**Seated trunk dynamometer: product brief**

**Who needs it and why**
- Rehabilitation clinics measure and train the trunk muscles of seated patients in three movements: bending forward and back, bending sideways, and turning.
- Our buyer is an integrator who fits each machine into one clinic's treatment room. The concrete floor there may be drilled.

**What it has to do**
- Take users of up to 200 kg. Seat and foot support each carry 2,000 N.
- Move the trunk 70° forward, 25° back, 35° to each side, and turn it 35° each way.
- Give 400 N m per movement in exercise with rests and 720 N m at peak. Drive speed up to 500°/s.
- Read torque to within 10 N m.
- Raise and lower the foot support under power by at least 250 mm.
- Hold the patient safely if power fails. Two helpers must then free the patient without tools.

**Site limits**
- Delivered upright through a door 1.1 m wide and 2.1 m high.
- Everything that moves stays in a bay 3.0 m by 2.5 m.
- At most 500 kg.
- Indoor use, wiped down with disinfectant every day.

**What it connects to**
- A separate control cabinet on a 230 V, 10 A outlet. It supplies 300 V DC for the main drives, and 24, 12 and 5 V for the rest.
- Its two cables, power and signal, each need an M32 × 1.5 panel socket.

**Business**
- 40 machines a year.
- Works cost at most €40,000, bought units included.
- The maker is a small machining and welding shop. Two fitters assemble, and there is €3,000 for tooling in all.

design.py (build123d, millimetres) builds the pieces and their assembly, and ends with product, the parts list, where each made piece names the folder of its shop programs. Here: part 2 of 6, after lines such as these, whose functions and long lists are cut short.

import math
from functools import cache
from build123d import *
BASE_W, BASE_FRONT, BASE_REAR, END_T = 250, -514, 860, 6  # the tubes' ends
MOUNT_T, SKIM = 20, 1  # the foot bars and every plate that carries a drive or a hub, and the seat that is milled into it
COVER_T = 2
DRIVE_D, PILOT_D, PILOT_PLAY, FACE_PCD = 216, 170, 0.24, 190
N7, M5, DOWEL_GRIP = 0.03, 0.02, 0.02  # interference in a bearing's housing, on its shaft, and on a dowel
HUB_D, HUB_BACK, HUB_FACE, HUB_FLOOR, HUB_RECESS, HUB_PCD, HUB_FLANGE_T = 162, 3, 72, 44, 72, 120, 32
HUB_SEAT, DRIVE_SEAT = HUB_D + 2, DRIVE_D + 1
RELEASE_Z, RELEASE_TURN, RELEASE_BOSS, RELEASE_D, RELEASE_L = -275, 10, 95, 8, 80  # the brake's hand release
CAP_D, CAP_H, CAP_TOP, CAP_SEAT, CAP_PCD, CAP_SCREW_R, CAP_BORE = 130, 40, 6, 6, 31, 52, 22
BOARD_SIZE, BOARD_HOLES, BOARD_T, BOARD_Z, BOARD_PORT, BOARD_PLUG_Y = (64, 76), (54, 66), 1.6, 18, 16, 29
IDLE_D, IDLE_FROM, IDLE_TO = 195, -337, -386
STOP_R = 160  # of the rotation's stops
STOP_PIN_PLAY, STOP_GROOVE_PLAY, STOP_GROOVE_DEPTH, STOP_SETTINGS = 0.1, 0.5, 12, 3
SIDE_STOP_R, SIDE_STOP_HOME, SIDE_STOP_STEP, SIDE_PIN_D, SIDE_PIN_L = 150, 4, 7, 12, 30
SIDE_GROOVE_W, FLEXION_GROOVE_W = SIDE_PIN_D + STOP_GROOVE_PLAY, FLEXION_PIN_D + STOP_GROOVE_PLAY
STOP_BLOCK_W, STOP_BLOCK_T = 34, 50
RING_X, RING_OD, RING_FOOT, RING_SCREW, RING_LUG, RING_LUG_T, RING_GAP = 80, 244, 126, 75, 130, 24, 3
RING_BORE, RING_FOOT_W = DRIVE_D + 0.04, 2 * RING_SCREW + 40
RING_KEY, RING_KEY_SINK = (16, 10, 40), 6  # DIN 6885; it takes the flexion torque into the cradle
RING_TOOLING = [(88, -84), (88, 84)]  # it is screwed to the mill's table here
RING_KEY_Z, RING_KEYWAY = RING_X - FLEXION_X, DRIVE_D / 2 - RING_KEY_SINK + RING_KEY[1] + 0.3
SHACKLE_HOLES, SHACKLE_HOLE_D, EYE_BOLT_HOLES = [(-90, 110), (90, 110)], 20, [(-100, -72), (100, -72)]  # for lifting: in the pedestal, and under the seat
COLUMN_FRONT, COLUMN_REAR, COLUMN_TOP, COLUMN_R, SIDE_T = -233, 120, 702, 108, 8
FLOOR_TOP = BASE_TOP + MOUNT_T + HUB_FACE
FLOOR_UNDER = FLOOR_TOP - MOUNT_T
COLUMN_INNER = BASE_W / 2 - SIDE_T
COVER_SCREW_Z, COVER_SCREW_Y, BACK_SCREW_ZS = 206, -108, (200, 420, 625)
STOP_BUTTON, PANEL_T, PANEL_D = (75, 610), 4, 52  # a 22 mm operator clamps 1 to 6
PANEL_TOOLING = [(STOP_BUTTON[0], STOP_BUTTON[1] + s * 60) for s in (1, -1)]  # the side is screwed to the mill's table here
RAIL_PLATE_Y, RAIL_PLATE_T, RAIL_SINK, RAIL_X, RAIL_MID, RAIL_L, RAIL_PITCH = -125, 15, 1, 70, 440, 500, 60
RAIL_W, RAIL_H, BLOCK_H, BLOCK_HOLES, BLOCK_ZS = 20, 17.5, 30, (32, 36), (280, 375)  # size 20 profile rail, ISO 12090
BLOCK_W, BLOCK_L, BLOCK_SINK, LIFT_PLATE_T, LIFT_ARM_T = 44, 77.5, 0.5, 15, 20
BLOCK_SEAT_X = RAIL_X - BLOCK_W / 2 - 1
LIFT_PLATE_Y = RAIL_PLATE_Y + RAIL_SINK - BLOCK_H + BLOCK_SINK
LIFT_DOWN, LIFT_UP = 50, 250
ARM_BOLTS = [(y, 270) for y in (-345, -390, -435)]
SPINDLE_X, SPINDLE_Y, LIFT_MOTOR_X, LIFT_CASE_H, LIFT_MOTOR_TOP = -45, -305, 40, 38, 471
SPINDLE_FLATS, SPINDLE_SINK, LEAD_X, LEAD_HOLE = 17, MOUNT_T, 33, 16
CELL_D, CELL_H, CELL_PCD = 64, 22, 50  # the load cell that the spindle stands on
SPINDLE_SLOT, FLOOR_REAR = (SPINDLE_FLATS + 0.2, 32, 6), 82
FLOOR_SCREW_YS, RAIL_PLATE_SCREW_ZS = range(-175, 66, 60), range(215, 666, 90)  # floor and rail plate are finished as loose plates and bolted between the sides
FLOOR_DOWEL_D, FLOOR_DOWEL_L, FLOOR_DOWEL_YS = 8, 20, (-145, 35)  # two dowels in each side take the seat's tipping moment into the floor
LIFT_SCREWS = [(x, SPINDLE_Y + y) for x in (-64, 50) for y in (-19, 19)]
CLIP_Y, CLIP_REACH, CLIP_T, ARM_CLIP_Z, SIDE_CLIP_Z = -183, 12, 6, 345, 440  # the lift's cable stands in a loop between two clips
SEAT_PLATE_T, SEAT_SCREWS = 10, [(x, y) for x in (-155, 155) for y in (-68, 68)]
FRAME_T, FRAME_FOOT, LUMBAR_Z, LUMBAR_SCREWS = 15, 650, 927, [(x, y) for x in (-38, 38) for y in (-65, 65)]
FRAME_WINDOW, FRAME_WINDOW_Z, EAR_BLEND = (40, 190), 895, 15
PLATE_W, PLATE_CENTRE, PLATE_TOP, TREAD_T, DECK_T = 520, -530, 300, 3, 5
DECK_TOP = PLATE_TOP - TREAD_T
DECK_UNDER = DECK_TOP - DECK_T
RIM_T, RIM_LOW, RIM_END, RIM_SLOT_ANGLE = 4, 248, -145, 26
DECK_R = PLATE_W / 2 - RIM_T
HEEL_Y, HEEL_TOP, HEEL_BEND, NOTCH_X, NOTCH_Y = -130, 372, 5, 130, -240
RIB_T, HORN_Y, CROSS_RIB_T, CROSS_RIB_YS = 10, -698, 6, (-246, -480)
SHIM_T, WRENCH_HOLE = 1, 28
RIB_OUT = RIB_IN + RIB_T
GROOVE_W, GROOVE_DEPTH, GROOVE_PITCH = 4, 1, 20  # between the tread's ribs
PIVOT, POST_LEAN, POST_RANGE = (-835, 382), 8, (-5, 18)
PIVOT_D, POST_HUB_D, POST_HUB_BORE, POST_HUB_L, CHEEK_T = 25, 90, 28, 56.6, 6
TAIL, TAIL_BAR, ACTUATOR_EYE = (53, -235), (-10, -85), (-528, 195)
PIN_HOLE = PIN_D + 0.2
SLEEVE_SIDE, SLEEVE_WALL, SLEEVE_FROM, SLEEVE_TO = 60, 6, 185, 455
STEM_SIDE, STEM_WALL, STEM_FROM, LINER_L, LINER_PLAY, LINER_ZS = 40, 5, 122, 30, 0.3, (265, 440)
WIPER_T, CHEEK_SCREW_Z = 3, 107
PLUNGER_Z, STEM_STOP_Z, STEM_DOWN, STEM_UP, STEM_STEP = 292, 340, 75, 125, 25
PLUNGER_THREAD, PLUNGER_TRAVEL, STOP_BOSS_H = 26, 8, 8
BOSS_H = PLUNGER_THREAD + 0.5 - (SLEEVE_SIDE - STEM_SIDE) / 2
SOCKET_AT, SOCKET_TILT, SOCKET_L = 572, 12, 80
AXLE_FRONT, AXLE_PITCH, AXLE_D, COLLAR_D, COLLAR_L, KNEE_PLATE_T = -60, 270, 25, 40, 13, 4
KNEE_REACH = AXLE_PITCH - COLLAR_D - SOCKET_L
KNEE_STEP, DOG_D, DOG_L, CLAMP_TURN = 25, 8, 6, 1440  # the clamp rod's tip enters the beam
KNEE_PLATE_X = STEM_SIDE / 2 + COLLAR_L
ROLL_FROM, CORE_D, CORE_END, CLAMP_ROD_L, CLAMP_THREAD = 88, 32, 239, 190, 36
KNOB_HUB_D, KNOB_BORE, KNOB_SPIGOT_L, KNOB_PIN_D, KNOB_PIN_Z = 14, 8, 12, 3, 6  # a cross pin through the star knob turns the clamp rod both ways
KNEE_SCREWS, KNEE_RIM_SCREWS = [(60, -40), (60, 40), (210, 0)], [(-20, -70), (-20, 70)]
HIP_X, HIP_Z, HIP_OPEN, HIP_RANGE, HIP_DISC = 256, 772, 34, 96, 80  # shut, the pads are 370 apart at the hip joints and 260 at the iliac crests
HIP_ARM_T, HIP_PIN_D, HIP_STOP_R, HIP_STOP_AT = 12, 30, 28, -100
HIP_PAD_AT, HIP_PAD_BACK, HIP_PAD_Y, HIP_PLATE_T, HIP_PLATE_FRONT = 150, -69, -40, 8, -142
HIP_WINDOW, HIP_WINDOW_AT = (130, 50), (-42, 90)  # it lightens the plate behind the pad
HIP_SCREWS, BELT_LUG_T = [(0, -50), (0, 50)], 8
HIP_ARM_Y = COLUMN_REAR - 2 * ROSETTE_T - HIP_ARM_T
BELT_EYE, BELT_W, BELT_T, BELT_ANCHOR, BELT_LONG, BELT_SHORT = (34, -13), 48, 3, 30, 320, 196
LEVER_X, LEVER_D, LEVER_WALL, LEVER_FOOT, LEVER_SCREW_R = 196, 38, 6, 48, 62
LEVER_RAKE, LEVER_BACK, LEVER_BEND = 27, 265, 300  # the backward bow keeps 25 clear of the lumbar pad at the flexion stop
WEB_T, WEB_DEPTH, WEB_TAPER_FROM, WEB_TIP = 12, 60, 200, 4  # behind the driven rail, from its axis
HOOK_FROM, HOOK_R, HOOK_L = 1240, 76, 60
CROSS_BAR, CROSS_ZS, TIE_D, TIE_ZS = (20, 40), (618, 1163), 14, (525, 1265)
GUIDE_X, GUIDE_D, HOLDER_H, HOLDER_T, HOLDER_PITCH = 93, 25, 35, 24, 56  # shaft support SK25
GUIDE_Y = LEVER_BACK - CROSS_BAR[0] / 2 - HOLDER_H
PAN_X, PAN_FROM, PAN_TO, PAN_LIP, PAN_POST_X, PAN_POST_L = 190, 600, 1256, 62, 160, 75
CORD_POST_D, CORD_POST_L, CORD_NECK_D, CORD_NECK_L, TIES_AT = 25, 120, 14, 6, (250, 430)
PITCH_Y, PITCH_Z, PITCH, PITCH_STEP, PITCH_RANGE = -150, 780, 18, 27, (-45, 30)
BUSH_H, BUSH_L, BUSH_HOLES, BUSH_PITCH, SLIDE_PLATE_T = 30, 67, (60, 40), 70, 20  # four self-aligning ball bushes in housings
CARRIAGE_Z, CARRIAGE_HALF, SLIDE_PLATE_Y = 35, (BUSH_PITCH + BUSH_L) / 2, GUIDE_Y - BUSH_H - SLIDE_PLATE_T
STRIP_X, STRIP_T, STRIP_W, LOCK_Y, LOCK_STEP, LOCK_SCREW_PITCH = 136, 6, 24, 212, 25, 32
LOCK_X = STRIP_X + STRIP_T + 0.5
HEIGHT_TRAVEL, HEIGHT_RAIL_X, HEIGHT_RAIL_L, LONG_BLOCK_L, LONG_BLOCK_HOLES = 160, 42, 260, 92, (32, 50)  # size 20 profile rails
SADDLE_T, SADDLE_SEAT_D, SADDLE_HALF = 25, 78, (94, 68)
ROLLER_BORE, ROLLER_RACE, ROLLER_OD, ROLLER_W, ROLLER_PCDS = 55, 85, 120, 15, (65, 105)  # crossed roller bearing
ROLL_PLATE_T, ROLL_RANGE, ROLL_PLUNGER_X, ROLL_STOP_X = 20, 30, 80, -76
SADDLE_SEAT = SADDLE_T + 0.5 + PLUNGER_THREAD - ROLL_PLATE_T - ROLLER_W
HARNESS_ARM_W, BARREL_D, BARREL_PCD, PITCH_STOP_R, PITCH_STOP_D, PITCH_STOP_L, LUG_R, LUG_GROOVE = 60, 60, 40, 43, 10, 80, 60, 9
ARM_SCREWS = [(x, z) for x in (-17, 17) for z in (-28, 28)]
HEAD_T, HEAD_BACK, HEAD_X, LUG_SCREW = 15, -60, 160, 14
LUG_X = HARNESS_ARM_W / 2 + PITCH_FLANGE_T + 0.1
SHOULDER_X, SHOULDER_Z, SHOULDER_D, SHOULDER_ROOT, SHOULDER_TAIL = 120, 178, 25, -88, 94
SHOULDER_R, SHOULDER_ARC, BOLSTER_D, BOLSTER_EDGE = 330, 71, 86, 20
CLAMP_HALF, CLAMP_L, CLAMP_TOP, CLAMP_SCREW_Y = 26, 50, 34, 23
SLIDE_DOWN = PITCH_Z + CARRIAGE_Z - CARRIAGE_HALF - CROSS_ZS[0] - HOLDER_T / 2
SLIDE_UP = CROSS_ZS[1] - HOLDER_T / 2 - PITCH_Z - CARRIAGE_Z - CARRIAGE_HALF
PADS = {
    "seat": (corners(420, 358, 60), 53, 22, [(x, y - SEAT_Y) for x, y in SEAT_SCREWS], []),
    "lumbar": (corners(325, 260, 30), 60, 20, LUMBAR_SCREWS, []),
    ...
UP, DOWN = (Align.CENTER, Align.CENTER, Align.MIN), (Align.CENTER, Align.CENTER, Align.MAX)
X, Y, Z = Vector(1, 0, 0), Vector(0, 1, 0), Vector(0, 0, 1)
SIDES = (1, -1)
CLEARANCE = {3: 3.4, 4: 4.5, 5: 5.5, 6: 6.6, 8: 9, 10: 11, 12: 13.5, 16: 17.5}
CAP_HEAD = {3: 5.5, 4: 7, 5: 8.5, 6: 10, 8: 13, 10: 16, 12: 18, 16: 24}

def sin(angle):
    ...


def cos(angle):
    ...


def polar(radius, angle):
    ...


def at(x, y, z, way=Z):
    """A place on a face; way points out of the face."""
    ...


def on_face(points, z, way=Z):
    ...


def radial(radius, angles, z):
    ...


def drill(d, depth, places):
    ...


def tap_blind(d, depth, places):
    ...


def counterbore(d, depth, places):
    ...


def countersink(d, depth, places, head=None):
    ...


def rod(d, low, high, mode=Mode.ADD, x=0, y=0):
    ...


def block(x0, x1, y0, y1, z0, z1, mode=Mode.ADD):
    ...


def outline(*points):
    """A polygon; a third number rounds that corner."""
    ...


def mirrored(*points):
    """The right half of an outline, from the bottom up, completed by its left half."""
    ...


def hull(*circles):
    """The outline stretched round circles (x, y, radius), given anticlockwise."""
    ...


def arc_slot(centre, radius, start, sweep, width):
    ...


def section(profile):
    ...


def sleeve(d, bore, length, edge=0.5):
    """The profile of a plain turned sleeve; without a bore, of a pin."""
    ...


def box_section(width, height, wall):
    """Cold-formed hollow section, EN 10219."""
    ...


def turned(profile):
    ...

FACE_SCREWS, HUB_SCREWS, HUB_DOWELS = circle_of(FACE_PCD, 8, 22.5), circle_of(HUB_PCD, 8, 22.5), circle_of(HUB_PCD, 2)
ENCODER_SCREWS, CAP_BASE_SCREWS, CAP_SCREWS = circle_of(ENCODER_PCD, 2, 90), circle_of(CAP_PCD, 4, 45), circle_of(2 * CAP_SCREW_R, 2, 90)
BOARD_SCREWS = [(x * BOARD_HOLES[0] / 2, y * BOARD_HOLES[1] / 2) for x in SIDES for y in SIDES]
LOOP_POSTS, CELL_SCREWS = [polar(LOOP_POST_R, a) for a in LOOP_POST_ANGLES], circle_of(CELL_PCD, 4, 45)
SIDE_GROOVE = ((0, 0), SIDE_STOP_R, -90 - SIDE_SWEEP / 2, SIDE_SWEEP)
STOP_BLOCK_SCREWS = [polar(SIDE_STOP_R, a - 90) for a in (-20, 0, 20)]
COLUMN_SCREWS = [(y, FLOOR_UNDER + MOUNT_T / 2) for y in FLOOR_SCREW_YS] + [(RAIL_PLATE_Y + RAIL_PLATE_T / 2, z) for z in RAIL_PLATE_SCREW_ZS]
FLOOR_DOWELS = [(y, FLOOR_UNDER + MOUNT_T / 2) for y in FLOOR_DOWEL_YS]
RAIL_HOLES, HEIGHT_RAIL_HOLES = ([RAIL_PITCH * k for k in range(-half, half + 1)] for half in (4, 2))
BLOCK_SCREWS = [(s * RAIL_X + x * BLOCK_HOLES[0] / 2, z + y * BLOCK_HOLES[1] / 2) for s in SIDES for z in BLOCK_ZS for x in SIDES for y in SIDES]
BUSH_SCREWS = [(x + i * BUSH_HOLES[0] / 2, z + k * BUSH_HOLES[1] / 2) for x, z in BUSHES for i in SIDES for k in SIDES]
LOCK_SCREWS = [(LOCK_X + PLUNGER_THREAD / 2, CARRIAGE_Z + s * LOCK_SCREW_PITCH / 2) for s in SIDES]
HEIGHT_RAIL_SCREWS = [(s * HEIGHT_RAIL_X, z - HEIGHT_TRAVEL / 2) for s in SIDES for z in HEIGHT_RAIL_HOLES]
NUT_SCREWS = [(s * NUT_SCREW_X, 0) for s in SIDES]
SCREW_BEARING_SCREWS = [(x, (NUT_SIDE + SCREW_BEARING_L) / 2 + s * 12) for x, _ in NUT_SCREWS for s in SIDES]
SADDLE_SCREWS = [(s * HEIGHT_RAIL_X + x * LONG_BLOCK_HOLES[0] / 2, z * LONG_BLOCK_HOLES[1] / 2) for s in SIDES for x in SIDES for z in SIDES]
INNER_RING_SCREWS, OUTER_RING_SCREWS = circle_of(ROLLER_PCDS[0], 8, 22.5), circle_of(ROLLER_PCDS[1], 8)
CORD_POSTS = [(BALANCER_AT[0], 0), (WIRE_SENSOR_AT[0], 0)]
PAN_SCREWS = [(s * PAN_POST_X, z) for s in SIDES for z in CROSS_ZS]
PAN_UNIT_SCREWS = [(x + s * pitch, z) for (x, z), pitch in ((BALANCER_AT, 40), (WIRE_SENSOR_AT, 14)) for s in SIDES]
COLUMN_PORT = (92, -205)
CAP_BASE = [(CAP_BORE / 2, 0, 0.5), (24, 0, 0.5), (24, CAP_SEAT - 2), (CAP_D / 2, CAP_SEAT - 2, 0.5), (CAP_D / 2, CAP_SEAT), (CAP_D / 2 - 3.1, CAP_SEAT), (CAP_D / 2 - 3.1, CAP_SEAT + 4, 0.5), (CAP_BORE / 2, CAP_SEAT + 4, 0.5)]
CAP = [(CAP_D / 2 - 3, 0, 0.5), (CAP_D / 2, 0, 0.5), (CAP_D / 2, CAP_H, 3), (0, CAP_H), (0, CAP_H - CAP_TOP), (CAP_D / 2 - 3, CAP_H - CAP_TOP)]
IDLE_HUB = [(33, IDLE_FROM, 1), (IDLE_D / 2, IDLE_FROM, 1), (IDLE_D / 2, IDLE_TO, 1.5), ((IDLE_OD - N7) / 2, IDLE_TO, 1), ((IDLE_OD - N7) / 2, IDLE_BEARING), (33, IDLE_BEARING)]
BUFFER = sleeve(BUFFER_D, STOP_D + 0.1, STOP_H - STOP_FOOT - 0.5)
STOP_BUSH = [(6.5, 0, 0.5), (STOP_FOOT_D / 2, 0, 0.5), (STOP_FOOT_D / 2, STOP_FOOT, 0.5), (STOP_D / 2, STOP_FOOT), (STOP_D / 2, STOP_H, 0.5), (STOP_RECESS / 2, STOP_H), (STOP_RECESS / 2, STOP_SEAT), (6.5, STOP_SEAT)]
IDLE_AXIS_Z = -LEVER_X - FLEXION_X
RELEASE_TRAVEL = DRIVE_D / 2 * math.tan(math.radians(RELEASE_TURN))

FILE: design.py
def make_cap_base():
    top = CAP_SEAT + 4
    with BuildPart() as base:
        revolve(section(CAP_BASE), Axis.Z)
        drill(CLEARANCE[4], top, on_face(CAP_BASE_SCREWS, top))
        drill(3, 6, on_face(BOARD_SCREWS, top))
        drill(4, 6, on_face(CAP_SCREWS, top))
    return base.part


def make_cap():
    with BuildPart() as cap:
        revolve(section(CAP), Axis.Z)
        drill(CLEARANCE[4], CAP_TOP, on_face(CAP_SCREWS, CAP_H))
    return cap.part


def make_amplifier_board():
    with BuildPart() as board:
        Box(*BOARD_SIZE, BOARD_T, align=UP)
        drill(3.2, BOARD_T, on_face(BOARD_SCREWS, BOARD_T))
        drill(BOARD_PORT, BOARD_T, [at(0, 0, BOARD_T)])
    return board.part


def make_idle_hub():
    with BuildPart() as hub:
        revolve(section(IDLE_HUB), Axis.Z)
        drill(LEVER_D + 0.2, IDLE_D / 2 - LEVER_FOOT, radial(IDLE_D / 2, [0], IDLE_AXIS_Z))
        countersink(8, IDLE_FROM - IDLE_TO, [at(LEVER_SCREW_R, 0, IDLE_TO, -Z)])
    return hub.part


def make_stop_block():  # its groove is covered by the pedestal
    with BuildPart() as stop:
        extrude(arc_slot(*SIDE_GROOVE, STOP_BLOCK_W), STOP_BLOCK_T, dir=Z)
        extrude(arc_slot(*SIDE_GROOVE, SIDE_GROOVE_W), STOP_GROOVE_DEPTH, dir=Z, mode=Mode.SUBTRACT)
        tap_blind(10, 23, on_face(STOP_BLOCK_SCREWS, STOP_BLOCK_T))
    return stop.part


def make_stop_bush():
    return turned(STOP_BUSH)


def make_buffer():
    return turned(BUFFER)


def make_cradle_plate():
    with BuildPart() as plate:
        with BuildSketch():
            add(mirrored((74, -SIDE_STOP_R - STOP_BLOCK_W / 2, 30), (RING_X + 16, -RING_SCREW - 22, 12), (RING_X + 16, RING_SCREW + 22, 12)))
            Circle(HUB_RECESS / 2, mode=Mode.SUBTRACT)
        extrude(amount=MOUNT_T)
        drill(CLEARANCE[10], MOUNT_T, on_face(HUB_SCREWS, MOUNT_T))
        drill(10.02, MOUNT_T, on_face([(y, x) for x, y in HUB_DOWELS], MOUNT_T))
        counterbore(12, MOUNT_T, on_face([(x * RING_X, y * RING_SCREW) for x in SIDES for y in SIDES], 0, -Z))
        drill(CLEARANCE[10], MOUNT_T, on_face(STOP_BLOCK_SCREWS, MOUNT_T))
        drill(HUB_SEAT, SKIM, [at(0, 0, 0, -Z)])
    return plate.part


def ring_half(side):
    """Half of the ring that grips the flexion drive, with its two lugs."""
    parting, lug, reach = side * RING_GAP / 2, side * (RING_GAP / 2 + RING_LUG_T), RING_LUG + 11
    with BuildSketch() as sketch:
        Circle(RING_OD / 2)
        add(outline((parting, -reach), (lug, -reach, 3), (lug, reach, 3), (parting, reach)))
        with Locations((parting - side * RING_OD / 2, 0)):
            Rectangle(RING_OD, 2 * reach, mode=Mode.SUBTRACT)
    return sketch.sketch


def make_cradle_ring():  # the saddle that the drive is laid into
    foot = RING_FOOT_W / 2
    with BuildPart() as ring:
        with BuildSketch():
            add(ring_half(1))
            add(outline((RING_LUG_T, -foot), (RING_FOOT, -foot), (RING_FOOT, foot), (RING_LUG_T, foot)))
            Circle(RING_BORE / 2, mode=Mode.SUBTRACT)
            Rectangle(RING_KEYWAY, RING_KEY[0] + 0.04, align=(Align.MIN, Align.CENTER), mode=Mode.SUBTRACT)
        extrude(amount=MOUNT_T)
        tap_blind(12, 22, [at(RING_FOOT, s * RING_SCREW, MOUNT_T / 2, X) for s in SIDES])
        drill(CLEARANCE[6], MOUNT_T, on_face(RING_TOOLING, MOUNT_T))
        drill(10, RING_LUG_T, [at(RING_GAP / 2, s * RING_LUG, MOUNT_T / 2, -X) for s in SIDES])
    return ring.part


def make_cradle_cap():
    with BuildPart() as cap:
        with BuildSketch():
            add(ring_half(-1))
            Circle(RING_BORE / 2, mode=Mode.SUBTRACT)
        extrude(amount=MOUNT_T)
        drill(CLEARANCE[10], RING_LUG_T, [at(-RING_GAP / 2, s * RING_LUG, MOUNT_T / 2, X) for s in SIDES])
    return cap.part


# ---------------------------------------------------------------- column and lift
def column_side():
    middle = SIDE_T / 2
    with BuildPart() as side:
        with BuildSketch():
            add(outline((COLUMN_FRONT, FLOOR_UNDER), (COLUMN_REAR, FLOOR_UNDER), (COLUMN_REAR, COLUMN_TOP), (COLUMN_FRONT, COLUMN_TOP, COLUMN_R)))
        extrude(amount=SIDE_T)
        tap_blind(4, 9, [at(COLUMN_FRONT, COVER_SCREW_Z, middle, -X), at(COVER_SCREW_Y, COLUMN_TOP, middle, Y), *[at(COLUMN_REAR, z, middle, X) for z in BACK_SCREW_ZS]])
        drill(CLEARANCE[8], SIDE_T, on_face(COLUMN_SCREWS, SIDE_T))
        drill(FLOOR_DOWEL_D + DOWEL_GRIP, SIDE_T, on_face(FLOOR_DOWELS, SIDE_T))
    return side.part


def make_right_column_side():
    with BuildPart() as side:
        add(column_side())
        drill(CLEARANCE[5], SIDE_T, [at(CLIP_Y, SIDE_CLIP_Z, SIDE_T)])
    return side.part


def make_left_column_side():
    with BuildPart() as side:
        add(column_side())
        with BuildSketch():  # IEC 60947-5-1 panel hole with its notch
            with Locations(STOP_BUTTON):
                Circle(22.3 / 2)
                Rectangle(3.2, 13, align=(Align.CENTER, Align.MIN))
        extrude(amount=SIDE_T, mode=Mode.SUBTRACT)
        drill(PANEL_D, SIDE_T - PANEL_T, [at(*STOP_BUTTON, SIDE_T)])
        drill(CLEARANCE[6], SIDE_T, on_face(PANEL_TOOLING, SIDE_T))
    return side.part


def make_column_floor():
    tongue = CELL_D / 2 + 2
    with BuildPart() as floor:
        with BuildSketch():
            add(mirrored((COLUMN_INNER, COLUMN_FRONT), (COLUMN_INNER, FLOOR_REAR), (80, FLOOR_REAR, 10), (80, COLUMN_REAR)))  # the cables rise in the rear corners
            add(outline((SPINDLE_X - tongue, SPINDLE_Y - tongue, 20), (20, SPINDLE_Y - tongue, 20), (20, 0), (SPINDLE_X - tongue, 0)))
            Circle(PILOT_D / 2, mode=Mode.SUBTRACT)
            with Locations(COLUMN_PORT):
                Circle(15, mode=Mode.SUBTRACT)
            with Locations((SPINDLE_X, SPINDLE_Y)):  # takes the lift spindle's torque by its flats, and leaves its thrust to the load cell
                RectangleRounded(*SPINDLE_SLOT, mode=Mode.SUBTRACT)
        extrude(amount=MOUNT_T)
        drill(CLEARANCE[10], MOUNT_T, on_face(FACE_SCREWS, MOUNT_T))
        drill(12, MOUNT_T, [at(0, -STOP_R, MOUNT_T)])
        drill(DRIVE_SEAT, SKIM, [at(0, 0, MOUNT_T)])
        drill(6, MOUNT_T, on_face([(SPINDLE_X + x, SPINDLE_Y + y) for x, y in CELL_SCREWS], MOUNT_T))
        tap_blind(8, 19, [at(s * COLUMN_INNER, y, MOUNT_T / 2, X * s) for s in SIDES for y in FLOOR_SCREW_YS])
        drill(FLOOR_DOWEL_D - DOWEL_GRIP, FLOOR_DOWEL_L - SIDE_T + 2, [at(s * COLUMN_INNER, y, MOUNT_T / 2, X * s) for s in SIDES for y in FLOOR_DOWEL_YS])
    return floor.part


def make_rail_plate():
    with BuildPart() as plate:
        with BuildSketch():
            add(mirrored((COLUMN_INNER, FLOOR_TOP), (COLUMN_INNER, COLUMN_TOP - 6)))
            with Locations((0, RAIL_MID)):
                RectangleRounded(80, 420, 30, mode=Mode.SUBTRACT)
        extrude(amount=RAIL_PLATE_T)
        for s in SIDES:  # the rails' seats
            block(s * RAIL_X - RAIL_W / 2 - 0.1, s * RAIL_X + RAIL_W / 2 + 0.1, 0, COLUMN_TOP, RAIL_PLATE_T - RAIL_SINK, RAIL_PLATE_T, Mode.SUBTRACT)
        drill(5, RAIL_PLATE_T, on_face([(s * RAIL_X, RAIL_MID + z) for s in SIDES for z in RAIL_HOLES], RAIL_PLATE_T))
        tap_blind(8, 19, [at(s * COLUMN_INNER, z, RAIL_PLATE_T / 2, X * s) for s in SIDES for z in RAIL_PLATE_SCREW_ZS])
    return plate.part


def make_seat_plate():
    with BuildPart() as plate:
        with BuildSketch():
            add(mirrored((180, COVER_SCREW_Y + 16, 15), (180, COLUMN_REAR - 24, 15), (BASE_W / 2, COLUMN_REAR)))
            RectangleRounded(170, 110, 30, mode=Mode.SUBTRACT)
        extrude(amount=SEAT_PLATE_T)
        drill(CLEARANCE[8], SEAT_PLATE_T, on_face(SEAT_SCREWS, SEAT_PLATE_T))
        drill(CLEARANCE[12], SEAT_PLATE_T, on_face(EYE_BOLT_HOLES, SEAT_PLATE_T))
    return plate.part


HIP_GROOVES = [((s * HIP_X, HIP_Z), HIP_STOP_R, 90 + s * (HIP_OPEN + HIP_STOP_AT - 90), s * HIP_RANGE, 8.3) for s in SIDES]  # the hip arms' stop pins run here


def make_back_frame():
    with BuildPart() as frame:
        with BuildSketch():
            add(mirrored((BASE_W / 2, FRAME_FOOT, 3), (BASE_W / 2, 700, 20), (HIP_X, HIP_Z - 38), (HIP_X, HIP_Z + 10), (60, HIP_Z - 7, 25), (60, LUMBAR_Z + 85, 20)))
            with Locations(*[(s * HIP_X, HIP_Z) for s in SIDES]):
                Circle(HIP_DISC / 2)
            fillet([vertices().sort_by_distance((s * (HIP_X - HIP_DISC / 2), HIP_Z, 0))[0] for s in SIDES], EAR_BLEND)
            with Locations((0, FRAME_WINDOW_Z)):
                RectangleRounded(*FRAME_WINDOW, 15, mode=Mode.SUBTRACT)
            for groove in HIP_GROOVES:
                add(arc_slot(*groove), mode=Mode.SUBTRACT)
        extrude(amount=FRAME_T)
        drill(HIP_PIN_D + 0.2, FRAME_T, on_face([(s * HIP_X, HIP_Z) for s in SIDES], FRAME_T))
        drill(CLEARANCE[8], FRAME_T, on_face([(x, LUMBAR_Z + z) for x, z in LUMBAR_SCREWS], FRAME_T))
    return frame.part


COVER_FOOT, COVER_END, COVER_SLOT, COVER_SLOT_TOP = FLOOR_TOP + 4, COVER_SCREW_Y + 14, LIFT_ARM_T / 2 + 2, 590  # the slot ends 40 above the raised tread
COVER_SCREW_X = (BASE_W - SIDE_T) / 2


def make_column_cover():
    front, top = COLUMN_FRONT - COVER_T, COLUMN_TOP + COVER_T
    with BuildPart() as cover:
        with BuildSketch(Plane.YZ):
            add(outline((front, COVER_FOOT), (front, top, COLUMN_R + COVER_T), (COVER_END, top), (COVER_END, COLUMN_TOP), (COLUMN_FRONT, COLUMN_TOP, COLUMN_R), (COLUMN_FRONT, COVER_FOOT)))
        extrude(amount=BASE_W / 2, both=True)
        block(-COVER_SLOT, COVER_SLOT, front, COLUMN_FRONT, COVER_FOOT, COVER_SLOT_TOP, Mode.SUBTRACT)  # the way of the lift's arm and cable
        drill(CLEARANCE[4], COVER_T, [p for s in SIDES for p in (at(s * COVER_SCREW_X, front, COVER_SCREW_Z, -Y), at(s * COVER_SCREW_X, COVER_SCREW_Y, top))])
    return cover.part


def make_back_cover():
    with BuildPart() as cover:
        with BuildSketch():
            add(mirrored((BASE_W / 2, FLOOR_UNDER, 3), (BASE_W / 2, FRAME_FOOT - 2, 3)))
            with Locations((0, 560)):
                with GridLocations(1, 14, 1, 8):
                    SlotOverall(150, 5, mode=Mode.SUBTRACT)  # vents
            with Locations((0, FLOOR_TOP - SKIM - RELEASE_Z + RELEASE_TRAVEL / 2)):
                SlotCenterToCenter(RELEASE_TRAVEL + 6, RELEASE_D + 2, rotation=90, mode=Mode.SUBTRACT)  # the rotation brake's hand release
        extrude(amount=COVER_T)
        drill(CLEARANCE[4], COVER_T, on_face([(s * COVER_SCREW_X, z) for s in SIDES for z in BACK_SCREW_ZS], COVER_T))
    return cover.part


def make_lift_plate():
    with BuildPart() as plate:
        with BuildSketch():
            add(mirrored((RAIL_X + 28, BLOCK_ZS[0] - 48, 8), (RAIL_X + 28, BLOCK_ZS[1] + 36, 8)))
        extrude(amount=LIFT_PLATE_T)
        for s in SIDES:  # the blocks' seats
            block(s * BLOCK_SEAT_X, s * BASE_W, 0, COLUMN_TOP, 0, BLOCK_SINK, Mode.SUBTRACT)
        drill(CLEARANCE[5], LIFT_PLATE_T, on_face(BLOCK_SCREWS, LIFT_PLATE_T))
    return plate.part


def make_lift_arm():  # the deck rests on its top edge
    root, under, top = LIFT_PLATE_Y - LIFT_PLATE_T, FLOOR_TOP + LIFT_DOWN, DECK_UNDER
    with BuildPart() as arm:
        with BuildSketch():
            add(outline((root, under), (root, 400), (root - 16, 400, 6), (COLUMN_FRONT + 23, top, 10), (ARM_BOLTS[-1][0] - 25, top, 6), (ARM_BOLTS[-1][0] - 25, under, 6)))
        extrude(amount=LIFT_ARM_T)
        drill(CLEARANCE[12], LIFT_ARM_T, on_face(ARM_BOLTS, LIFT_ARM_T))
        drill(CLEARANCE[5], LIFT_ARM_T, [at(CLIP_Y, ARM_CLIP_Z, LIFT_ARM_T)])
    return arm.part


def make_rib_shim():  # its thickness is chosen to fill the fork as it comes from welding
    with BuildPart() as shim:
        extrude(hull((*ARM_BOLTS[0], 18), (*ARM_BOLTS[-1], 18)), SHIM_T)
        drill(CLEARANCE[12], SHIM_T, on_face(ARM_BOLTS, SHIM_T))
    return shim.part


# ---------------------------------------------------------------- footplate
def footplate_outline(radius, rear):
    """A round nose, straight sides, and notches for the column and for the post's ribs."""
    with BuildSketch() as sketch:
        with Locations((0, PLATE_CENTRE)):
            Circle(radius)
        add(mirrored((radius, PLATE_CENTRE), (radius, rear)))
        add(mirrored((NOTCH_X, NOTCH_Y, 5), (NOTCH_X, 0)), mode=Mode.SUBTRACT)
        add(mirrored((RIB_OUT + 0.5, PLATE_CENTRE - PLATE_W), (RIB_OUT + 0.5, HORN_Y, 3)), mode=Mode.SUBTRACT)
    return sketch.sketch


HEEL_BEND_Y = HEEL_Y - DECK_T - HEEL_BEND


def make_deck():
    with BuildPart() as deck:
        extrude(footplate_outline(DECK_R, HEEL_BEND_Y), DECK_T)
        for x in (NOTCH_X, -DECK_R):  # the heel stops
            with BuildSketch(Plane.YZ.offset(x)):
                add(outline((HEEL_BEND_Y - 1, 0), (HEEL_Y, 0, HEEL_BEND + DECK_T), (HEEL_Y, HEEL_TOP - DECK_UNDER), (HEEL_Y - DECK_T, HEEL_TOP - DECK_UNDER), (HEEL_Y - DECK_T, DECK_T, HEEL_BEND), (HEEL_BEND_Y - 1, DECK_T)))
            extrude(amount=DECK_R - NOTCH_X)
        fillet(deck.edges().filter_by(Axis.Y).group_by(Axis.Z)[-1], 15)
        drill(CLEARANCE[8], DECK_T, on_face(LIFT_SCREWS, DECK_T))
        drill(28, DECK_T, [at(SPINDLE_X, SPINDLE_Y, DECK_T)])
        drill(LEAD_HOLE, DECK_T, [at(LEAD_X, SPINDLE_Y, DECK_T)])  # the post actuator's lead
    return deck.part


RIM_SLOT, RIM_SLOT_Z = (36, 16), 17

def make_rim():
    with BuildPart() as rim:
        with BuildSketch():
            for radius, mode in ((DECK_R + RIM_T, Mode.ADD), (DECK_R, Mode.SUBTRACT)):
                Circle(radius, mode=mode)
                add(mirrored((radius, 0), (radius, RIM_END - PLATE_CENTRE)), mode=mode)
        extrude(amount=DECK_TOP - RIM_LOW)
        for s in SIDES:
            way = Vector(polar(1, s * RIM_SLOT_ANGLE - 90))
            with BuildSketch(Plane(way * DECK_R + Z * RIM_SLOT_Z, x_dir=Z.cross(way), z_dir=way)):
                SlotOverall(*RIM_SLOT)
            extrude(amount=2 * RIM_T, both=True, mode=Mode.SUBTRACT)
        drill(WRENCH_HOLE, RIM_T, [at(s * PLATE_W / 2, y - PLATE_CENTRE, z - RIM_LOW, X * s) for s in SIDES for y, z in ARM_BOLTS])
    return rim.part


def make_rib():
    (eye_y, eye_z), nose, under = ACTUATOR_EYE, PLATE_CENTRE - DECK_R + 4, FLOOR_TOP + LIFT_DOWN + 3
    with BuildPart() as rib:
        with BuildSketch():
            add(outline((NOTCH_Y - 2, under, 3), (NOTCH_Y - 2, DECK_UNDER), (HORN_Y - 4, DECK_UNDER), (PIVOT[0] + 20, PIVOT[1] + 38), (PIVOT[0] + 2, PIVOT[1] - 42), (nose, PLATE_TOP + 6, 6), (nose, RIM_LOW + 2, 6),
                        (eye_y - 16, under, 8), (eye_y - 16, eye_z - 16, 15), (eye_y + 16, eye_z - 16, 15), (eye_y + 16, under, 8)))
            with Locations(PIVOT):
                Circle(POST_HUB_D / 2, mode=Mode.SUBTRACT)
        extrude(amount=RIB_T)
        drill(CLEARANCE[12], RIB_T, on_face(ARM_BOLTS, RIB_T))
        drill(PIN_HOLE, RIB_T, [at(eye_y, eye_z, RIB_T)])
    return rib.part


def make_cross_rib():
    with BuildPart() as rib:
        with BuildSketch():
            add(outline((0, 0), (0, -52), (DECK_R - RIB_OUT, -34), (DECK_R - RIB_OUT, 0)))
        extrude(amount=CROSS_RIB_T)
    return rib.part


POST_HUB = sleeve(POST_HUB_D, POST_HUB_BORE, POST_HUB_L, 1)  # H7 for two flanged bushes


def make_post_hub():
    return turned(POST_HUB)


GROOVE_YS = range(HEEL_BEND_Y - GROOVE_PITCH // 2, PLATE_CENTRE - PLATE_W // 2 + GROOVE_W, -GROOVE_PITCH)


def make_tread():
    with BuildPart() as tread:
        with BuildSketch():
            add(footplate_outline(DECK_R + RIM_T - 1, HEEL_BEND_Y))
            with Locations((-3.5, SPINDLE_Y)):
                RectangleRounded(147, 64, 6, mode=Mode.SUBTRACT)  # the lift drive stands on the steel
        extrude(amount=TREAD_T)
        with BuildSketch(Plane.XY.offset(TREAD_T)):
            with Locations(*[(0, y) for y in GROOVE_YS]):
                Rectangle(PLATE_W, GROOVE_W)
        extrude(amount=-GROOVE_DEPTH, mode=Mode.SUBTRACT)
    return tread.part


# ---------------------------------------------------------------- knee post
POST_OUT = SLEEVE_SIDE / 2 + CHEEK_T
PIVOT_PIN = [(0, -3), (18, -3, 1), (18, 0), (PIVOT_D / 2 - 0.02, 0), (PIVOT_D / 2 - 0.02, 2 * POST_OUT, 1), (0, 2 * POST_OUT)]
WASHER_T = 6
END_WASHER = sleeve(36, 0, WASHER_T, 1)
TAIL_SLEEVE = sleeve(18, PIN_HOLE + 0.1, SLEEVE_SIDE / 2 - 12.8)
PLUNGER_BOSS, CLAMP_BOSS, STOP_BOSS = sleeve(30, 16, BOSS_H), sleeve(30, 12, BOSS_H), sleeve(22, 8, STOP_BOSS_H)
KNOB_SPIGOT = KNOB_BORE - 0.04
CLAMP_ROD = [(0, -DOG_L), (DOG_D / 2, -DOG_L, 0.8), (DOG_D / 2, 0), (6, 0, 1), (6, CLAMP_ROD_L),
             (KNOB_SPIGOT / 2, CLAMP_ROD_L), (KNOB_SPIGOT / 2, CLAMP_ROD_L + KNOB_SPIGOT_L, 0.5), (0, CLAMP_ROD_L + KNOB_SPIGOT_L)]
AXLE_COLLAR = sleeve(COLLAR_D, AXLE_D + 0.2, COLLAR_L)
CORE_L = CORE_END - KNEE_PLATE_X - KNEE_PLATE_T


def make_cheek():
    elbow = (5, -130, 24)
    with BuildPart() as cheek:
        with BuildSketch():
            add(hull((0, 0, POST_HUB_D / 2), (0, PLUNGER_Z - 14, 22)))
            add(hull((0, 0, POST_HUB_D / 2), elbow))
            add(hull(elbow, (*TAIL, 20)))
        extrude(amount=CHEEK_T)
        drill(PIVOT_D, CHEEK_T, [at(0, 0, CHEEK_T)])
        drill(PIN_HOLE, CHEEK_T, [at(*TAIL, CHEEK_T)])
        drill(6, CHEEK_T, [at(0, CHEEK_SCREW_Z, CHEEK_T)])
    return cheek.part


def make_post_tube():
    half = SLEEVE_SIDE / 2
    with BuildPart() as tube:
        extrude(box_section(SLEEVE_SIDE, SLEEVE_SIDE, SLEEVE_WALL), SLEEVE_TO - SLEEVE_FROM)
        drill(17, SLEEVE_WALL, [at(0, -half, PLUNGER_Z - SLEEVE_FROM, -Y)])
        drill(4, SLEEVE_WALL, [at(0, half, z - SLEEVE_FROM, Y) for z in LINER_ZS])
        drill(CLEARANCE[8], SLEEVE_WALL, [at(0, half, STEM_STOP_Z - SLEEVE_FROM, Y)])
    return tube.part


def make_tail_bar():
    with BuildPart() as bar:
        rod(20, 0, SLEEVE_SIDE)
    return bar.part


def make_plunger_boss():
    return turned(PLUNGER_BOSS)


def make_stop_boss():
    return turned(STOP_BOSS)


def make_pivot_pin():
    with BuildPart() as pin:
        revolve(section(PIVOT_PIN), Axis.Z)
        tap_blind(8, 17, [at(0, 0, 2 * POST_OUT)])
    return pin.part


def make_end_washer():
    with BuildPart() as washer:
        revolve(section(END_WASHER), Axis.Z)
        countersink(8, WASHER_T, [at(0, 0, WASHER_T)])
    return washer.part


def make_tail_sleeve():
    return turned(TAIL_SLEEVE)


LINER_SIDE = SLEEVE_SIDE - 2 * SLEEVE_WALL - 0.1


def make_liner():
    with BuildPart() as liner:
        with BuildSketch():
            RectangleRounded(LINER_SIDE, LINER_SIDE, SLEEVE_WALL + 0.5)
            RectangleRounded(STEM_SIDE + LINER_PLAY, STEM_SIDE + LINER_PLAY, 6, mode=Mode.SUBTRACT)
            with GridLocations(LINER_SIDE + 13, 1, 2, 1):  # room for the tube's seam
                Circle(8, mode=Mode.SUBTRACT)
        extrude(amount=LINER_L)
        drill(4.2, 8, [at(0, LINER_SIDE / 2, LINER_L / 2, Y)])  # the tip of a screw in the tube's wall pegs it
    return liner.part


def make_post_wiper():
    with BuildPart() as wiper:
        with BuildSketch():
            RectangleRounded(SLEEVE_SIDE, SLEEVE_SIDE, 2 * SLEEVE_WALL)
            RectangleRounded(STEM_SIDE + LINER_PLAY, STEM_SIDE + LINER_PLAY, 6, mode=Mode.SUBTRACT)
        extrude(amount=WIPER_T)
    return wiper.part


STEM_L = SOCKET_AT - SLEEVE_SIDE / 2 / cos(SOCKET_TILT) - STEM_FROM
STEM_SLOT = (STEM_STOP_Z - STEM_UP - STEM_FROM, STEM_STOP_Z + STEM_DOWN - STEM_FROM)


def make_knee_stem():
    half = STEM_SIDE / 2
    with BuildPart() as stem:
        extrude(box_section(STEM_SIDE, STEM_SIDE, STEM_WALL), STEM_L + 10)
        split(bisect_by=Plane((0, 0, STEM_L), z_dir=(0, -sin(SOCKET_TILT), cos(SOCKET_TILT))), keep=Keep.BOTTOM)
        drill(8.1, STEM_WALL, [at(0, -half, PLUNGER_Z - STEM_FROM - k, -Y) for k in range(-STEM_DOWN, STEM_UP + 1, STEM_STEP)])
        with BuildSketch(Plane.XZ.offset(-half)):  # the stop screw's slot
            with Locations((0, sum(STEM_SLOT) / 2)):
                SlotCenterToCenter(STEM_DOWN + STEM_UP - 1, 9, rotation=90)
        extrude(amount=STEM_WALL, mode=Mode.SUBTRACT)
    return stem.part


def make_knee_socket():
    with BuildPart() as socket:
        extrude(box_section(SLEEVE_SIDE, SLEEVE_SIDE, SLEEVE_WALL), SOCKET_L / 2, both=True)
        drill(13, SLEEVE_WALL, [at(0, SLEEVE_SIDE / 2, 0, Y)])
        drill(4, SLEEVE_WALL, [at(0, SLEEVE_SIDE / 2, s * (SOCKET_L - LINER_L) / 2, Y) for s in SIDES])
    return socket.part


def make_clamp_boss():
    return turned(CLAMP_BOSS)


def make_clamp_rod():
    with BuildPart() as clamp:
        revolve(section(CLAMP_ROD), Axis.Z)
        drill(KNOB_PIN_D - DOWEL_GRIP, KNOB_BORE, radial(KNOB_BORE / 2, [0], CLAMP_ROD_L + KNOB_PIN_Z))
    return clamp.part


BEAM_END = 26


def make_knee_beam():
    with BuildPart() as beam:
        with BuildSketch(Plane.XY.offset(-BEAM_END)):
            RectangleRounded(STEM_SIDE, STEM_SIDE, 6)
        extrude(amount=AXLE_PITCH + 2 * BEAM_END)
        drill(AXLE_D + 0.1, STEM_SIDE, [at(STEM_SIDE / 2, 0, z, X) for z in (0, AXLE_PITCH)])
        drill(DOG_D + 0.4, DOG_L + 2, [at(0, -STEM_SIDE / 2, z - AXLE_FRONT, -Y) for z in range(0, KNEE_REACH + 1, KNEE_STEP)])
    return beam.part


def make_knee_axle():
    with BuildPart() as axle:
        rod(AXLE_D, 1 - CORE_END, CORE_END - 1)
        tap_blind(8, 17, [at(0, 0, s * (CORE_END - 1), Z * s) for s in SIDES])
    return axle.part


def make_axle_collar():
    return turned(AXLE_COLLAR)


def make_knee_plate():
    with BuildPart() as plate:
        extrude(hull(*[(x, y, r - 10) for x, y, r in PADS["knee"][0]]), KNEE_PLATE_T)
        drill(AXLE_D + 0.3, KNEE_PLATE_T, on_face(PADS["knee"][4], KNEE_PLATE_T))
        countersink(5, KNEE_PLATE_T, on_face(KNEE_SCREWS, 0, -Z), head=10)
        drill(CLEARANCE[5], KNEE_PLATE_T, on_face(KNEE_RIM_SCREWS, KNEE_PLATE_T))
    return plate.part


def make_roll_core():
    with BuildPart() as core:
        rod(CORE_D, 0, CORE_L)
        rod(CORE_D - 6, 0, CORE_L, Mode.SUBTRACT)
    return core.part


# ---------------------------------------------------------------- hip pads
HIP_PIN_L = COLUMN_REAR + FRAME_T - HIP_ARM_Y - 1
HIP_BOSS = [(5, -6, 0.5), (HIP_DISC / 2 - 1, -6, 2), (HIP_DISC / 2 - 1, 0), (HIP_PIN_D / 2, 0), (HIP_PIN_D / 2, HIP_PIN_L, 1), (5, HIP_PIN_L, 0.5)]
HIP_WASHER = sleeve(46, CLEARANCE[10], 5)
HIP_PLATE_L = HIP_ARM_Y - HIP_PLATE_FRONT


def make_hip_arm():
    under = HIP_PAD_BACK - HIP_PLATE_T - 6
    with BuildPart() as arm:
        with BuildSketch():
            Circle(HIP_DISC / 2)
            add(outline((-10, -36), (36, under, 12), (HIP_PAD_AT + 58, under, 8), (HIP_PAD_AT + 58, under + 20, 8), (64, -20, 20), (28, 26)))
        extrude(amount=HIP_ARM_T)
        drill(HIP_PIN_D, HIP_ARM_T, [at(0, 0, HIP_ARM_T)])
        drill(8 - DOWEL_GRIP, HIP_ARM_T, [at(*polar(HIP_STOP_R, HIP_STOP_AT), HIP_ARM_T)])
    return arm.part


def make_hip_boss():
    return turned(HIP_BOSS)


def make_hip_plate():
    middle = HIP_PAD_Y - HIP_PLATE_FRONT
    with BuildPart() as plate:
        with BuildSketch():
            add(outline((-HIP_PAD_AT + 42, 0), (-30, 0), (55, 30, 20), (55, HIP_PLATE_L), (-HIP_PAD_AT + 42, HIP_PLATE_L)))
            with Locations(HIP_WINDOW_AT):
                SlotOverall(*HIP_WINDOW, rotation=90, mode=Mode.SUBTRACT)
        extrude(amount=HIP_PLATE_T)
        drill(CLEARANCE[8], HIP_PLATE_T, on_face([(x, middle + y) for x, y in HIP_SCREWS], HIP_PLATE_T))
    return plate.part


def make_belt_lug():  # its foot spreads the belt's pull along the hip plate's edge
    root = (58, HIP_PAD_BACK, 13)
    with BuildPart() as lug:
        with BuildSketch():
            add(hull(root, (*BELT_EYE, 15)))
            add(hull(root, (112, HIP_PAD_BACK - HIP_PLATE_T / 2, HIP_PLATE_T / 2 + 2)))
        extrude(amount=BELT_LUG_T)
        drill(8, BELT_LUG_T, [at(*BELT_EYE, BELT_LUG_T)])
    return lug.part


def make_hip_washer():
    return turned(HIP_WASHER)


# ---------------------------------------------------------------- lever
LEVER_KNEE = LEVER_BACK / sin(LEVER_RAKE)  # from the axis to where the raked and the upright runs would meet
BEND_RUN = LEVER_BEND * math.tan(math.radians(LEVER_RAKE / 2))
UPRIGHT_FROM = LEVER_KNEE * cos(LEVER_RAKE) + BEND_RUN
TIE_YS = [LEVER_BACK - r + math.sqrt(r * r - (z - start) ** 2) for r, start, z in zip((LEVER_BEND, HOOK_R), (UPRIGHT_FROM, HOOK_FROM), TIE_ZS)]
HOOK_END = (LEVER_BACK - HOOK_R - HOOK_L, HOOK_FROM + HOOK_R)
RAKE = Vector(0, sin(LEVER_RAKE), cos(LEVER_RAKE))
GUIDE_FROM, GUIDE_TO = CROSS_ZS[0] - HOLDER_T / 2, CROSS_ZS[1] + HOLDER_T / 2
PAN_BEND = 3


def make_lever_rail():
    with BuildPart() as rail:
        with BuildLine() as path:
            foot = Line(RAKE * LEVER_FOOT, RAKE * (LEVER_KNEE - BEND_RUN))
            bow = TangentArc(foot @ 1, (0, LEVER_BACK, UPRIGHT_FROM), tangent=RAKE)
            upright = Line(bow @ 1, (0, LEVER_BACK, HOOK_FROM))
            hook = TangentArc(upright @ 1, (0, LEVER_BACK - HOOK_R, HOOK_END[1]), tangent=Z)
            Line(hook @ 1, (0, *HOOK_END))
        with BuildSketch(Plane(foot @ 0, x_dir=X, z_dir=RAKE)):
            Circle(LEVER_D / 2)
            Circle(LEVER_D / 2 - LEVER_WALL, mode=Mode.SUBTRACT)
        sweep(path=path.wire())
        drill(8, LEVER_D, [at(*(RAKE * LEVER_SCREW_R + X * LEVER_D / 2), X)])
    return rail.part


def make_lever_web():  # x runs along the rail and y backward; it takes the torque past the rail's weld at 50 MPa
    bow, back = (LEVER_KNEE - BEND_RUN, -LEVER_BEND), LEVER_BEND + LEVER_D / 2
    on_bow = lambda radius, angle: tuple(Vector(bow) + polar(radius, 90 - angle))[:2]
    with BuildPart() as web:
        with BuildSketch():
            add(outline((0, LEVER_D / 2), on_bow(back, 0), on_bow(LEVER_BEND, LEVER_RAKE), on_bow(back + WEB_TIP, LEVER_RAKE), (*on_bow(back + WEB_DEPTH / 3, LEVER_RAKE / 2), LEVER_BEND),
                        (WEB_TAPER_FROM, WEB_DEPTH, LEVER_BEND), (0, WEB_DEPTH)))
            Circle(HUB_D / 2, mode=Mode.SUBTRACT)
            with Locations(bow):
                Circle(back, mode=Mode.SUBTRACT)
        extrude(amount=WEB_T)
    return web.part


def make_cross_bar():
    depth, height = CROSS_BAR
    with BuildPart() as bar:
        with BuildSketch():
            Rectangle(2 * LEVER_X - LEVER_D / 2, depth)
            with Locations(*[(s * LEVER_X, 0) for s in SIDES]):
                Circle(LEVER_D / 2, mode=Mode.SUBTRACT)
        extrude(amount=height / 2, both=True)
        drill(6, depth, [at(s * GUIDE_X + x * HOLDER_PITCH / 2, -depth / 2, 0, -Y) for s in SIDES for x in SIDES])
        drill(8, depth, [at(s * PAN_POST_X, -depth / 2, 0, -Y) for s in SIDES])
    return bar.part


def make_tie_rod():
    with BuildPart() as tie:
        rod(TIE_D, 0, 2 * LEVER_X - LEVER_D)
    return tie.part


def make_index_strip():
    edge, back, foot, half = LOCK_Y - STRIP_W / 2, LOCK_Y + STRIP_W / 2, LEVER_BACK - CROSS_BAR[0] / 2, CROSS_BAR[1] / 2
    low, high = CROSS_ZS
    with BuildPart() as strip:
        with BuildSketch():
            add(outline((edge, low - half, 10), (foot, low - half), (foot, low + half), (back, low + half, 15), (back, high - half, 15), (foot, high - half), (foot, high + half), (edge, high + half, 10)))
        extrude(amount=STRIP_T)
        steps = range(-int(SLIDE_DOWN // LOCK_STEP), int(SLIDE_UP // LOCK_STEP) + 1)
        drill(8.3, STRIP_T, on_face([(LOCK_Y, PITCH_Z + CARRIAGE_Z + k * LOCK_STEP) for k in steps], STRIP_T))
    return strip.part


def make_back_pan():
    inner = PAN_X - COVER_T
    with BuildPart() as pan:
        with BuildSketch(Plane.XY.offset(PAN_FROM)):
            add(mirrored((inner, 0, PAN_BEND), (inner, -PAN_LIP), (PAN_X, -PAN_LIP), (PAN_X, COVER_T, PAN_BEND + COVER_T)))
        extrude(amount=PAN_TO - PAN_FROM)
        drill(CLEARANCE[8], COVER_T, [at(x, COVER_T, z, Y) for x, z in PAN_SCREWS])
        drill(CLEARANCE[5], COVER_T, [at(x, COVER_T, z, Y) for x, z in PAN_UNIT_SCREWS])
    return pan.part


# ---------------------------------------------------------------- harness
PLUNGER_SEAT = BARREL_D / 2 + 0.5 + PLUNGER_THREAD
PITCH_BARREL = sleeve(BARREL_D - 0.08, 0, 2 * LUG_X, 1)
SHOULDER_BEND, SHOULDER_TIP, SHOULDER_PIN_Z = SHOULDER_ARC - 9, 30, SHOULDER_ROOT - HEAD_BACK - CLAMP_L - 6.4  # the bar can be drawn forward out of its teeth
BALANCER_POST = [(0, 0), (CORD_POST_D / 2, 0, 0.5), (CORD_POST_D / 2, CORD_POST_L - CORD_NECK_L, 0.5), (CORD_NECK_D / 2, CORD_POST_L - CORD_NECK_L), (CORD_NECK_D / 2, CORD_POST_L, 0.5), (0, CORD_POST_L)]


def make_slide_plate():
    low, high, inner, outer = CARRIAGE_Z - CARRIAGE_HALF, CARRIAGE_Z + CARRIAGE_HALF, HEIGHT_RAIL_X + RAIL_W / 2 + 2, GUIDE_X + 42
    with BuildPart() as plate:
        with BuildSketch():
            add(mirrored((inner, -(HEIGHT_TRAVEL + HEIGHT_RAIL_L) / 2 - 2, 6), (inner, low - 30, 20), (inner + 30, low, 20), (outer, low, 6), (outer, high, 6), (inner - 6, high, 6), (inner - 6, 62, 12)))
            with Locations(CORD_POSTS[1]):
                RectangleRounded(28, 28, 5)
            with Locations((LOCK_X, CARRIAGE_Z)):
                RectangleRounded(2 * PLUNGER_THREAD, LOCK_SCREW_PITCH + 24, 5)
        extrude(amount=SLIDE_PLATE_T)
        counterbore(10, SLIDE_PLATE_T, on_face(BUSH_SCREWS + CORD_POSTS[:1], SLIDE_PLATE_T))
        counterbore(8, SLIDE_PLATE_T, on_face(LOCK_SCREWS, SLIDE_PLATE_T))
        drill(8, SLIDE_PLATE_T, on_face(CORD_POSTS[1:], SLIDE_PLATE_T))
        drill(5, SLIDE_PLATE_T, on_face(HEIGHT_RAIL_SCREWS, SLIDE_PLATE_T))
        drill(CLEARANCE[6], SLIDE_PLATE_T, on_face(SCREW_BEARING_SCREWS, SLIDE_PLATE_T))
    return plate.part


def make_lock_block():
    foot, half = GUIDE_Y - BUSH_H - LOCK_Y, LOCK_SCREW_PITCH / 2 + 9
    with BuildPart() as holder:
        block(-half, half, foot, 15, 0, PLUNGER_THREAD)
        drill(16, PLUNGER_THREAD, [at(0, 0, PLUNGER_THREAD)])  # M16 x 1.5
        tap_blind(8, 17, [at(s * LOCK_SCREW_PITCH / 2, foot, PLUNGER_THREAD / 2, -Y) for s in SIDES])
    return holder.part


ROLL_GROOVE, ROLL_GROOVE_DEPTH, SADDLE_GRIP = ((0, 0), -ROLL_STOP_X, 180 - ROLL_RANGE, 2 * ROLL_RANGE, 8.3), 10, 11


def make_saddle():
    (wide, high), floor = SADDLE_HALF, SADDLE_SEAT - SKIM
    with BuildPart() as saddle:
        with BuildSketch():
            add(mirrored((45, -high, 30), (wide, -30, 24), (wide, 30, 24), (45, high, 30)))
        extrude(amount=SADDLE_T)
        rod(ROLLER_OD + 3, floor, SADDLE_T, Mode.SUBTRACT)
        rod(SADDLE_SEAT_D, floor, SADDLE_SEAT)
        with BuildSketch(Plane.XY.offset(SADDLE_T)):
            add(arc_slot(*ROLL_GROOVE))
        extrude(amount=-ROLL_GROOVE_DEPTH, mode=Mode.SUBTRACT)
        drill(CLEARANCE[5], SADDLE_T, on_face(SADDLE_SCREWS, SADDLE_T))
        drill(CAP_HEAD[5] + 1.5, SADDLE_T - SADDLE_GRIP, on_face(SADDLE_SCREWS, SADDLE_T))
        counterbore(6, SADDLE_SEAT, on_face(NUT_SCREWS, SADDLE_SEAT))
        drill(5, SADDLE_SEAT, on_face(INNER_RING_SCREWS, SADDLE_SEAT))
        drill(8.1, 10, [at(ROLL_PLUNGER_X, 0, SADDLE_T)])
    return saddle.part


def make_roll_plate():
    middle = (0, 0, ROLLER_OD / 2 + 1)
    with BuildPart() as plate:
        extrude(hull((ROLL_PLUNGER_X, 0, 16), middle, (ROLL_STOP_X, 0, 12), middle), ROLL_PLATE_T)
        drill(ROLLER_RACE + 6, SKIM, [at(0, 0, 0, -Z)])  # clear of the inner ring
        counterbore(10, ROLL_PLATE_T, on_face(ARM_SCREWS, 0, -Z))
        counterbore(5, ROLL_PLATE_T, on_face(OUTER_RING_SCREWS, ROLL_PLATE_T))
        drill(16, ROLL_PLATE_T, [at(ROLL_PLUNGER_X, 0, ROLL_PLATE_T)])  # M16 x 1.5
        drill(8 - DOWEL_GRIP, ROLL_PLATE_T, [at(ROLL_STOP_X, 0, ROLL_PLATE_T)])
    return plate.part


def make_balancer_post():  # the cord's eye lies on its neck
    with BuildPart() as post:
        revolve(section(BALANCER_POST), Axis.Z)
        tap_blind(10, 24, [at(0, 0, 0, -Z)])
        tap_blind(8, 17, [at(0, 0, CORD_POST_L)])
    return post.part
